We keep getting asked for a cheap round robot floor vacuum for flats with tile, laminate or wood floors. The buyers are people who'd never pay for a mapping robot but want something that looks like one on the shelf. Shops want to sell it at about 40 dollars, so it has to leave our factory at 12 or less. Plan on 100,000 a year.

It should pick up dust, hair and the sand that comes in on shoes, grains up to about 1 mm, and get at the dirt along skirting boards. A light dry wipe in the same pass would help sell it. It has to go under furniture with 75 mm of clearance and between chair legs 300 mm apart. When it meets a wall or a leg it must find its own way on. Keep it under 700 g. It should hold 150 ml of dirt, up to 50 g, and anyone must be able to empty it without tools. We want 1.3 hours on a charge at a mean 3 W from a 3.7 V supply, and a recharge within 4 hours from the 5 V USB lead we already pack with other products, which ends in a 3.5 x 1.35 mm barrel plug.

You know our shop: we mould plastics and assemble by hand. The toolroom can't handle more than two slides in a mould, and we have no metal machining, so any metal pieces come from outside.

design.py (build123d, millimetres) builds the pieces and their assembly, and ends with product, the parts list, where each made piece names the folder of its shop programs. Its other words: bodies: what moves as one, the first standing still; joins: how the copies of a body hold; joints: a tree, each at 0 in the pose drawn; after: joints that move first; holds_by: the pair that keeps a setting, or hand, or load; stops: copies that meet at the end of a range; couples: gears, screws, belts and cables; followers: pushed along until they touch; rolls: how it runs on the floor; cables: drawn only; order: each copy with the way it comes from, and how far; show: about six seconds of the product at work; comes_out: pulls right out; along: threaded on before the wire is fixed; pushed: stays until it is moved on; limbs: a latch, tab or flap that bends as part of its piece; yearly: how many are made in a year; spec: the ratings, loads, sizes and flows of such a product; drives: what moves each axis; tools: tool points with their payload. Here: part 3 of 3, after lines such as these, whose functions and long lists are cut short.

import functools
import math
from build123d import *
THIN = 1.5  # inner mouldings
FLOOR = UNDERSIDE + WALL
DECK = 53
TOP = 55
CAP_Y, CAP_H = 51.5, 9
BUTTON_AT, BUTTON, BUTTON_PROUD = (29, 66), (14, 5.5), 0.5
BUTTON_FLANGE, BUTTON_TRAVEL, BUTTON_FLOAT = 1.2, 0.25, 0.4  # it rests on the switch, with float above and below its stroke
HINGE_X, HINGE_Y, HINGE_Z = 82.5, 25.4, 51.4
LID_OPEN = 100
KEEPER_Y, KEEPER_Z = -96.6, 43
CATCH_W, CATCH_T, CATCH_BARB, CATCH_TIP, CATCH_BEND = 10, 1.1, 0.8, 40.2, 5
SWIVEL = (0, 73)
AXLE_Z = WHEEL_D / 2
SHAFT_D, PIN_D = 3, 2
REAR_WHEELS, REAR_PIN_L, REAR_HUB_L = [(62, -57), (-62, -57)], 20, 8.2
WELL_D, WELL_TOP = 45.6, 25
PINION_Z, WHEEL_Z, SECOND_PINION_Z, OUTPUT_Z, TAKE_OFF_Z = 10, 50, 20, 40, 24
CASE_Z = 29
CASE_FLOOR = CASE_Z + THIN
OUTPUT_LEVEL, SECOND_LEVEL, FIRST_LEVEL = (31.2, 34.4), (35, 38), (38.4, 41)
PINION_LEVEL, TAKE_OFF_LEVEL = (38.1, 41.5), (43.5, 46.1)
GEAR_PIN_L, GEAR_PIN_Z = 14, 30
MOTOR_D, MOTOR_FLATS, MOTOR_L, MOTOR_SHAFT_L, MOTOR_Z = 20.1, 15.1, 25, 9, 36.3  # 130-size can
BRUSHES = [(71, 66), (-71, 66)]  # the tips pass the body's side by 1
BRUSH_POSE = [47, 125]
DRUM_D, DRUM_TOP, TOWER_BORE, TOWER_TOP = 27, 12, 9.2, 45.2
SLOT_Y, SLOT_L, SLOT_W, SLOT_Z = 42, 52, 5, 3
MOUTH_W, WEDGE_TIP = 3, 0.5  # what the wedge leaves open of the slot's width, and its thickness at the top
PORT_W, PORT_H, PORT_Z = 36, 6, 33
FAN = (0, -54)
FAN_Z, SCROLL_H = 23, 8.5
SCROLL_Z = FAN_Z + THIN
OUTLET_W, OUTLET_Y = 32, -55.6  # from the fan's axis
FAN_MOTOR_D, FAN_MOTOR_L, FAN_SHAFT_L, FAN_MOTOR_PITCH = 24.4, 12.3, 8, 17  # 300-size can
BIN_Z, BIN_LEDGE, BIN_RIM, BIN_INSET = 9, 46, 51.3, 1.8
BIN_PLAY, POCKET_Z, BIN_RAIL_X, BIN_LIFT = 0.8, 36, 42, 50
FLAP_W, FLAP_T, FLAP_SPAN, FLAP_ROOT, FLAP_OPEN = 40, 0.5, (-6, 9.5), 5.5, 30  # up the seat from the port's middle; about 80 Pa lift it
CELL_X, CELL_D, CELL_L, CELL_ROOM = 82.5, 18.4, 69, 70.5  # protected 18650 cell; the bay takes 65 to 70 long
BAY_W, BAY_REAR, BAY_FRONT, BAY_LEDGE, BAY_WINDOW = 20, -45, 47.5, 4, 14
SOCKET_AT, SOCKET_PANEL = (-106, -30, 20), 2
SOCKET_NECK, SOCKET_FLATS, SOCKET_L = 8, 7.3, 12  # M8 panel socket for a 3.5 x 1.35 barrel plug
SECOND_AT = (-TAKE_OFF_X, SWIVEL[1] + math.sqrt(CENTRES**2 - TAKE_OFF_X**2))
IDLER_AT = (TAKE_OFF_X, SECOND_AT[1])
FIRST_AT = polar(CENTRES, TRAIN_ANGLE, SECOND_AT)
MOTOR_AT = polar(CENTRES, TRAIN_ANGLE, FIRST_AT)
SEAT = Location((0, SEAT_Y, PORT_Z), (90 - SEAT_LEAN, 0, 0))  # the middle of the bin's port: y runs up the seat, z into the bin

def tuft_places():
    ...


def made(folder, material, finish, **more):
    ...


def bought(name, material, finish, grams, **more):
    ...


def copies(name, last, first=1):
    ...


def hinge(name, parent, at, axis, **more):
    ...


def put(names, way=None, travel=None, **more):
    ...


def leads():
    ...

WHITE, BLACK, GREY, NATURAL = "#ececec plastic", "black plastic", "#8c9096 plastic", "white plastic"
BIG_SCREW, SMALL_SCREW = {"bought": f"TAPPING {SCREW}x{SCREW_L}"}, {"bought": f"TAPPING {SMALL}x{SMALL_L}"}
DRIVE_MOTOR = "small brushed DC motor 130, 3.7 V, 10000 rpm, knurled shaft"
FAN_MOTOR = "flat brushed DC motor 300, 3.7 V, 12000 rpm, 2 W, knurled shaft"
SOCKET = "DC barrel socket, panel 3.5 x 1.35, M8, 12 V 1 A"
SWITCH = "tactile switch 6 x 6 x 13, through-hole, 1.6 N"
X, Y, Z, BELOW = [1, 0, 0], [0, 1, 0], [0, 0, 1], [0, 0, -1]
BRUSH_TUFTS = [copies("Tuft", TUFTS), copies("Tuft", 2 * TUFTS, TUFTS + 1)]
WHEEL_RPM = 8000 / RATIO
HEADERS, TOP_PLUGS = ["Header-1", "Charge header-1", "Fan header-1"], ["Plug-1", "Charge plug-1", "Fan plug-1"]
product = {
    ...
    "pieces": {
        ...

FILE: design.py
        "Outlet gasket": made("outlet_gasket", "foam", "black foam"),
        "Cell pad": made("cell_pad", "foam", "black foam"),
        "Fan plate": made("fan_plate", "ABS", BLACK),
        "Fan scroll": made("fan_scroll", "ABS", BLACK),
        "Impeller": made("impeller", "acetal (POM)", BLACK),
        "Bin": made("bin", "ABS", GREY),
        "Bin lid": made("bin_lid", "PP", GREY),
        "Inlet flap": made("inlet_flap", "rubber", "black rubber"),
        "Filter frame": made("filter_frame", "PP", BLACK),
        "Filter": made("filter", "fabric", "white fabric"),
        "Mop cloth": made("mop_cloth", "fabric", "white fabric"),
        "Control board": made("board", "FR4", "green"),
        "Drive motor": bought(DRIVE_MOTOR, "steel", "zinc steel", 16.6),
        "Drive motor shaft": bought(DRIVE_MOTOR, "steel", "steel", 0.27),
        "Fan motor": bought(FAN_MOTOR, "steel", "zinc steel", 21.6, threads=[
            {"male": False, "d": 2, "pitch": 0.4, "from": [s * FAN_MOTOR_PITCH / 2, 0, 0], "to": [s * FAN_MOTOR_PITCH / 2, 0, -3]} for s in (1, -1)]),
        "Fan motor shaft": bought(FAN_MOTOR, "steel", "steel", 0.24),
        "Cell": bought("lithium-ion cell 18650, 3.7 V 1200 mAh, with protection board, thermistor and leads", "steel", "blue plastic", 36),
        "Charging socket": bought(SOCKET, "pa6, glass-filled", BLACK, 0.8, threads=[
            {"male": True, "d": SOCKET_NECK, "pitch": 0.75, "from": [0, 0, -SOCKET_L], "to": [0, 0, 0]}]),
        "Socket contacts": bought(SOCKET, "brass, nickel-plated", "nickel", 0.14),
        "Socket nut": bought(SOCKET, "brass, nickel-plated", "nickel", 0.6, threads=[
            {"male": False, "d": SOCKET_NECK, "pitch": 0.75, "from": [0, 0, -SOCKET_PANEL - 2], "to": [0, 0, -SOCKET_PANEL]}]),
        "Switch": bought(SWITCH, "pa6", BLACK, 0.25),
        "Switch plunger": bought(SWITCH, "pom", GREY, 0.08),
        "Header": bought("JST PH header B2B-PH-K, 2 ways, 2 A", "pa66", NATURAL, 0.15),
        "Plug": bought("JST PH plug PHR-2, 2 ways, 2 A", "pa66", NATURAL, 0.1),
        "Charge header": bought("JST PH header B4B-PH-K, 4 ways, 2 A", "pa66", NATURAL, 0.25),
        "Charge plug": bought("JST PH plug PHR-4, 4 ways, 2 A", "pa66", NATURAL, 0.2),
        "Fan header": bought("JST PH header B3B-PH-K, 3 ways, 2 A", "pa66", NATURAL, 0.2),
        "Fan plug": bought("JST PH plug PHR-3, 3 ways, 2 A", "pa66", NATURAL, 0.15),
        "Cell header": bought("JST PH header B3B-PH-K, 3 ways, 2 A", "pa66", NATURAL, 0.2),
        "Cell plug": bought("JST PH plug PHR-3, 3 ways, 2 A", "pa66", NATURAL, 0.15),
        "Belt": bought("round drive belt 1.5 mm, endless, 166 long, nitrile 70 Shore A", "rubber", "black rubber", 0.35, flexible=True),
        "Tuft": bought("tuft of nylon bristles 0.15 x 39, with anchor wire", "nylon", BLACK, 0.12, flexible=True),
        "Hook pad": bought("self-adhesive hook tape 22 x 22", "nylon", "white fabric", 0.3),
        "Thrust washer": {"bought": "NYLON M8"},
        "Idler washer": {"bought": "ISO7089 M2.5"},
        "Gear pin": {"bought": f"ISO2338 {PIN_D}x{GEAR_PIN_L}"},
        "Wheel pin": {"bought": f"ISO2338 {PIN_D}x{REAR_PIN_L}"},
        "Motor screw": {"bought": "ISO7045 M2x4"},  # with a nylon locking patch
        **{f"{name} screw": BIG_SCREW for name in ("Rim", "Cap", "Case", "Duct", "Fan", "Door", "Board")},
        **{f"{name} screw": SMALL_SCREW for name in ("Panel", "Cover", "Idler", "Carrier", "Clamp", "Brush")},
    },
    "bodies": {
        "frame": ["Base-1"],
        "swivel": ["Carrier-1", "Carrier cover-1", *copies("Carrier screw", 2)],
        "drive wheels": ["Drive axle-1", "Mitre gear-2", *copies("Drive wheel", 2), *copies("Tyre", 2)],
        "main shaft": ["Main shaft-1", "Mitre gear-1", "Output gear-1"],
        "second shaft": ["Take-off shaft-1", "Second gear-1", "Take-off gear-1"],
        "first gear": ["First gear-1"],
        "drive rotor": ["Drive motor shaft-1", "Motor pinion-1"],
        "idler": ["Idler gear-1"],
        "right brush": ["Brush pulley-1", "Brush hub-1", "Brush screw-1", *BRUSH_TUFTS[0]],
        "left brush": ["Brush pulley-2", "Brush hub-2", "Brush screw-2", *BRUSH_TUFTS[1]],
        "fan": ["Fan motor shaft-1", "Impeller-1"],
        "right rear wheel": ["Rear wheel-1", "Tyre-3"],
        "left rear wheel": ["Rear wheel-2", "Tyre-4"],
        "lid": ["Lid-1"],
        "button": ["Button-1", "Switch plunger-1"],
        "bin": ["Bin-1", "Inlet flap-1", "Filter-1", "Filter frame-1", "Bin lid-1"],
    },
    "joins": [
        ["Cap disc-1", "Cap-1", "glue"], ["Mouth wedge-1", "Suction duct-1", "glue"], ["Inlet gasket-1", "Suction duct-1", "glue"], ["Outlet gasket-1", "Fan scroll-1", "glue"], ["Cell pad-1", "Base-1", "glue"],
        *[[pad, "Base-1", "glue"] for pad in copies("Hook pad", 2)],
        # Hook and loop: the pads' hooks catch in the cloth's pile, and it peels off for washing
        *[["Mop cloth-1", pad, "linked"] for pad in copies("Hook pad", 2)],
        ["Motor pinion-1", "Drive motor shaft-1", "press"], ["Impeller-1", "Fan motor shaft-1", "press"], ["Gear pin-1", "Gearbox case-1", "press"],
        ["Second gear-1", "Take-off shaft-1", "press"], ["Take-off gear-1", "Take-off shaft-1", "press"],
        ["Output gear-1", "Main shaft-1", "press"], ["Mitre gear-1", "Main shaft-1", "press"], ["Mitre gear-2", "Drive axle-1", "press"],
        *[[name, "Drive axle-1", "press"] for name in copies("Drive wheel", 2)],
        # The tyres are stretched over the ridges of their rims
        *[[*pair, "press"] for pair in zip(copies("Tyre", 4), copies("Drive wheel", 2) + copies("Rear wheel", 2))],
        *[[pin, "Base-1", "snap"] for pin in copies("Wheel pin", 2)],
        # Each tuft is folded round an anchor wire that is driven into the wall of its hole
        *[[name, f"Brush hub-{k + 1}", "press"] for k in (0, 1) for name in BRUSH_TUFTS[k]],
        ["Inlet flap-1", "Bin-1", "glue"],
        ["Filter-1", "Filter frame-1", "weld"],  # polypropylene nonwoven, heat-welded along border, ring and bars: the two lift out as one
        ["Bin lid-1", "Bin-1", "snap"],  # it clamps the filter, and unclips for emptying
        *[[name, "Control board-1", "solder"] for name in ("Switch-1", "Cell header-1", *HEADERS)],
        # The plugs are held by their headers' friction lock, and pull out
        *[[*pair, "press"] for pair in zip(TOP_PLUGS + ["Cell plug-1"], HEADERS + ["Cell header-1"])],
    ],

    "joints": [
        # The tyres hold the heading up to 1.1 N of drag; wheels, brushes and cloth make about 0.3. Blocked, a tyre slips and the drive turns the carrier.
        hinge("swivel", "frame", (*SWIVEL, WELL_TOP), Z, holds_by="load"),
        hinge("drive wheels", "swivel", (*SWIVEL, AXLE_Z), [-1, 0, 0]),
        hinge("main shaft", "frame", (*SWIVEL, CASE_Z), Z),
        hinge("second shaft", "frame", (*SECOND_AT, CASE_FLOOR), Z),
        hinge("first gear", "frame", (*FIRST_AT, FIRST_LEVEL[0]), Z),
        hinge("drive rotor", "frame", (*MOTOR_AT, MOTOR_Z), Z),
        hinge("idler", "frame", (*IDLER_AT, TAKE_OFF_LEVEL[1]), Z),
        hinge("right brush", "frame", (*BRUSHES[0], TOWER_TOP), Z),
        hinge("left brush", "frame", (*BRUSHES[1], TOWER_TOP), Z),
        hinge("fan", "frame", (*FAN, FAN_Z), Z),
        hinge("right rear wheel", "frame", (*REAR_WHEELS[0], AXLE_Z), [-1, 0, 0]),
        hinge("left rear wheel", "frame", (*REAR_WHEELS[1], AXLE_Z), [-1, 0, 0]),
        # Open, the lid leans past its pivots against the stop. Shut, the catch is a detent that a pull of about 13 N opens.
        hinge("lid", "frame", (0, HINGE_Y, HINGE_Z), [-1, 0, 0], range=[0, LID_OPEN], after={"catch": CATCH_BEND}, holds_by="hand"),
        # The switch's own spring carries the button and returns it; the plunger doesn't follow it up through its float
        {"name": "button", "type": "slide", "on": "frame", "moves": "button", "at": [*BUTTON_AT, TOP], "axis": BELOW,
         "range": [-BUTTON_FLOAT, BUTTON_TRAVEL], "holds_by": "hand"},
        {"name": "bin", "type": "slide", "on": "frame", "moves": "bin", "at": [0, 0, BIN_LEDGE], "axis": Z, "range": [0, BIN_LIFT],
         "comes_out": True, "holds_by": "hand", "after": {"catch": CATCH_BEND, "lid": LID_OPEN}},
    ],
    "limbs": [{"name": "catch", "of": "Lid-1", "box": [[-CATCH_W, KEEPER_Y - 2, CATCH_TIP - 1], [CATCH_W, KEEPER_Y + 3, DECK - 0.5]],
               "at": [0, KEEPER_Y + 0.8, DECK - 0.5], "axis": X, "range": [0, CATCH_BEND]},
              {"name": "flap", "of": "Inlet flap-1", "box": [[-FLAP_W, FLAP_SPAN[0] - 1, -1], [FLAP_W, FLAP_ROOT, 1]],
               "at": list((SEAT * Pos(0, FLAP_ROOT, THIN + FLAP_T / 2)).position), "axis": [-1, 0, 0], "range": [0, FLAP_OPEN]}],
    "stops": [
        {"joint": "lid", "at": 0, "between": ["Lid-1", "Upper shell-1"]},
        {"joint": "lid", "at": LID_OPEN, "between": ["Lid-1", "Upper shell-1"]},
        {"joint": "button", "at": -BUTTON_FLOAT, "between": ["Button-1", "Front panel-1"]},
        {"joint": "button", "at": BUTTON_TRAVEL, "between": ["Switch plunger-1", "Switch-1"]},
        {"joint": "bin", "at": 0, "between": ["Bin-1", "Base-1"]},
    ],
    "couples": [
        {"follows": "second shaft", "drive": "main shaft", "ratio": -OUTPUT_Z / SECOND_PINION_Z, "between": ["Second gear-1", "Output gear-1"]},
        {"follows": "first gear", "drive": "second shaft", "ratio": -WHEEL_Z / PINION_Z, "between": ["First gear-1", "Second gear-1"]},
        {"follows": "drive rotor", "drive": "first gear", "ratio": -WHEEL_Z / PINION_Z, "between": ["Motor pinion-1", "First gear-1"]},
        {"follows": "idler", "drive": "second shaft", "ratio": -1, "between": ["Idler gear-1", "Take-off gear-1"]},
        {"follows": "right brush", "drive": "idler", "between": ["Brush pulley-1", "Idler gear-1"], "belt": "Belt-1"},
        {"follows": "left brush", "drive": "second shaft", "between": ["Brush pulley-2", "Take-off gear-1"], "belt": "Belt-2"},
    ],
    # The mitre pair is always in mesh, as a differential: the axle turns by the main shaft's angle less the carrier's
    "followers": [{"joint": "drive wheels", "between": ["Mitre gear-2", "Mitre gear-1"], "pushed": True}],
    # The main shaft's motor also turns the drive wheels, the swivel and both brushes.
    # The drive motor gives 0.7 mN m at 8,000 rpm and 3.7 at stall; the gears pass 70% of it. A belt slips at about 16 mN m on its brush.
    "drives": [
        {"joint": "main shaft", "by": ["Drive motor-1", "Drive motor shaft-1"], "rated": 0.025, "peak": 0.13, "speed": 6 * WHEEL_RPM},
        {"joint": "fan", "by": ["Fan motor-1", "Fan motor shaft-1"], "rated": 0.001, "peak": 0.004, "speed": 6 * 9500},
    ],
    "tools": [{"on": "Bin-1", "at": [0, 0, PORT_Z], "payload_kg": 0.05}],
    "rolls": {"along": Y, "wheels": [["drive wheels", "Tyre-1", "Tyre-2"], ["right rear wheel", "Tyre-3"], ["left rear wheel", "Tyre-4"]], "driven_by": "drive wheels"},
    # Rail +5V: charging socket, 5 V 0.5 A, by the charge plug J2, the resettable fuse F3, the diode D5 against a reversed adapter and the switch Q4, which opens above 6 V,
    # to the charger U1 (0.45 A) and a sensing input of the controller U2, which then stops both motors.
    # Rail VBAT: cell, 3.7 V, 0.8 A running and 2 A as a motor starts, by the cell plug BT1 (plus, minus, thermistor) and the resettable fuse F1.
    # Drive motor: 0.35 A running, 0.5 at a wall, 0.75 to 1 stalled; resettable fuse F2, MOSFET Q1 with diode D1 and shunt R13, drive plug J1.
    # Fan motor: 0.45 A running, 1 to 1.6 stalled or starting; MOSFET Q2 with diode D2 and shunt R14, fan plug J3.
    # U2 reads both shunts, and cuts both motors after 2 s over 0.65 A in the drive or 0.8 A in the fan.
    # Button: switch SW1 on the board, to an input of U2; one press starts the fan and then the drive, and the next cuts both.
    # The shunts and the cell's thermistor are the only sensors; there are no brakes or encoders. U2's program isn't written here
    "cables": leads(),
    "order": [
        put("Base-1"),
        put("Gearbox case-1", Z, 45), put(copies("Case screw", 3), Z, 25),
        {"group": "carrier", "steps": [
            put("Carrier-1"),
            {"group": "main shaft", "steps": [put("Main shaft-1"), put("Mitre gear-1", Z, 30)]}, put("@main shaft", BELOW, 35), put("Thrust washer-1", Z, 25)]},
        # The carrier is still open: an anvil stands under the main shaft's head while the output gear is pressed on.
        put("@carrier", BELOW, 45), put("Output gear-1", Z, 20),
        {"group": "second shaft", "steps": [put("Take-off shaft-1"), put("Second gear-1", BELOW, 15)]}, put("@second shaft", Z, 25),
        # The motor comes with its leads; their plug goes ahead of it, down the pocket and out through the window.
        {"group": "drive motor", "steps": [put(["Drive motor-1", "Drive motor shaft-1"]), put("Motor pinion-1", Z, 10)]}, put("@drive motor", Z, 45),
        put("Gear pin-1", Z, 20), put("First gear-1", Z, 20), put("Gearbox cover-1", Z, 20), put(copies("Cover screw", 3), Z, 15),
        # With the carrier turned aside, a pin through the well's roof backs the take-off shaft.
        put("Take-off gear-1", Z, 10), put("Idler gear-1", Z, 10), put("Idler washer-1", Z, 10), put("Idler screw-1", Z, 15),
        {"group": "axle", "steps": [
            put("Drive axle-1"), put("Mitre gear-2", X, 20),
            *[step for k, way in ((1, X), (2, [-1, 0, 0])) for step in (put(f"Drive wheel-{k}", way, 12), put(f"Tyre-{k}", way, 12))]]},
        put("@axle", BELOW, 25), put("Carrier cover-1", BELOW, 20), put(copies("Carrier screw", 2), BELOW, 15),
        *[step for k in (1, 2) for step in (
            {"group": f"rear wheel {k}", "steps": [put(f"Rear wheel-{k}"), put(f"Tyre-{k + 2}", X, 12), put(f"Wheel pin-{k}", X, 20)]},
            put(f"@rear wheel {k}", BELOW, 25))],
        put("Scraper-1", Z, 45), put("Scraper clamp-1", Z, 45), put(copies("Clamp screw", 3), Z, 40),
        {"group": "duct", "steps": [put("Suction duct-1"), put("Mouth wedge-1", BELOW, 25), put("Inlet gasket-1", list(SEAT.z_axis.direction), 10)]}, put("@duct", Z, 50), put(copies("Duct screw", 2), Z, 35),
        {"group": "fan", "steps": [
            put("Fan plate-1"), put(["Fan motor-1", "Fan motor shaft-1"], BELOW, 15), put(copies("Motor screw", 2), Z, 15), put("Impeller-1", Z, 15)]},
        put("@fan", Z, 45), put("Fan scroll-1", Z, 30), put(copies("Fan screw", 4), Z, 30), put("Outlet gasket-1", Z, 20),
        put(["Charging socket-1", "Socket contacts-1"], [-1, 0, 0], 30), put("Socket nut-1", X, 20),
        {"group": "board", "steps": [put("Control board-1"), put(["Switch-1", "Switch plunger-1"], Z, 10), put(HEADERS, Z, 10), put("Cell header-1", BELOW, 10)]},
        put("@board", Z, 20), put(copies("Board screw", 3), Z, 20), put(TOP_PLUGS, Z, 15),
        put("Cell pad-1", BELOW, 30), put("Cell plug-1", BELOW, 35), put("Cell-1", BELOW, 30),
        put("Battery door-1", path=[[0, -2.3, 0], [0, 0, -15]], turn={"at": [CELL_X, BAY_FRONT, FLOOR], "axis": X, "angle": 8}), put("Door screw-1", BELOW, 15),
        # The endless belts are stretched over their pulleys
        put(copies("Brush pulley", 2), Z, 50), put(copies("Belt", 2), in_place="wound"),
        put("Exhaust grille-1", Z, 40),
        {"group": "top", "steps": [
            put("Upper shell-1"), put("Button-1", Z, 15),
            put("Lid-1", Z, 20), put("Front panel-1", Z, 15), put(copies("Panel screw", 3), BELOW, 45),
            put("Cap-1", Z, 10), put(copies("Cap screw", 2), BELOW, 50), put("Cap disc-1", Z, 10)]},
        {"group": "bin", "steps": [
            put("Bin-1"), put("Inlet flap-1", path=[[0, -10, 5], [0, 0, 25]]),
            {"group": "filter", "steps": [put("Filter frame-1"), put("Filter-1", BELOW, 10)]}, put("@filter", Z, 15), put("Bin lid-1", Z, 15)]},
        put("@bin", Z, 50),
        put("@top", Z, 50), put(copies("Rim screw", 6), BELOW, 50),
        *[step for k in (0, 1) for step in (
            {"group": f"brush {k + 1}", "steps": [put(f"Brush hub-{k + 1}"), *[
                put(name, list((Rot(0, 0, BRUSH_POSE[k]) * root).x_axis.direction), 10) for name, root in zip(BRUSH_TUFTS[k], tuft_places())]]},
            put(f"@brush {k + 1}", BELOW, 25))],
        put(copies("Brush screw", 2), BELOW, 15),
        put(copies("Hook pad", 2), BELOW, 10), put("Mop cloth-1", BELOW, 10),
    ],
    "show": [
        {"move": {"button": BUTTON_TRAVEL}, "seconds": 0.2},
        {"move": {"button": 0, "flap": FLAP_OPEN}, "seconds": 0.2},
        {"move": {"main shaft": 1080, "fan": 3600}, "seconds": 2, "steady": True},
        {"move": {"swivel": 360, "main shaft": 1440, "fan": 5400}, "seconds": 1.2},
        {"move": {"main shaft": 1800, "fan": 7200}, "seconds": 0.8},
        {"move": {"catch": CATCH_BEND, "flap": 0}, "seconds": 0.1},
        {"move": {"lid": LID_OPEN}, "seconds": 0.9},
        {"move": {"bin": BIN_LIFT}, "seconds": 0.8},
    ],
    "spec": {
        "size": [None, None, TOP + CAP_H], "grams": 580, "volts": 3.7, "watts": 3, "run_hours": 1.3,
        # One flow: from the slot to the filter, whose weave passes the air, and from there through the fan to the grille
        "flows": [
            {"of": "air", "bar": 0.003, "in": [0, SLOT_Y - (SLOT_W - MOUTH_W) / 2, SLOT_Z + 2], "out": [0, -5, BIN_LEDGE - 3], "open": {"flap": FLAP_OPEN}, "shut": {"flap": 0}},
            {"of": "air", "bar": 0.003, "in": [0, 0, BIN_RIM - 1.6], "out": [0, FAN[1] + OUTLET_Y + 4, SCROLL_Z + SCROLL_H / 2]},
        ],
    },
}
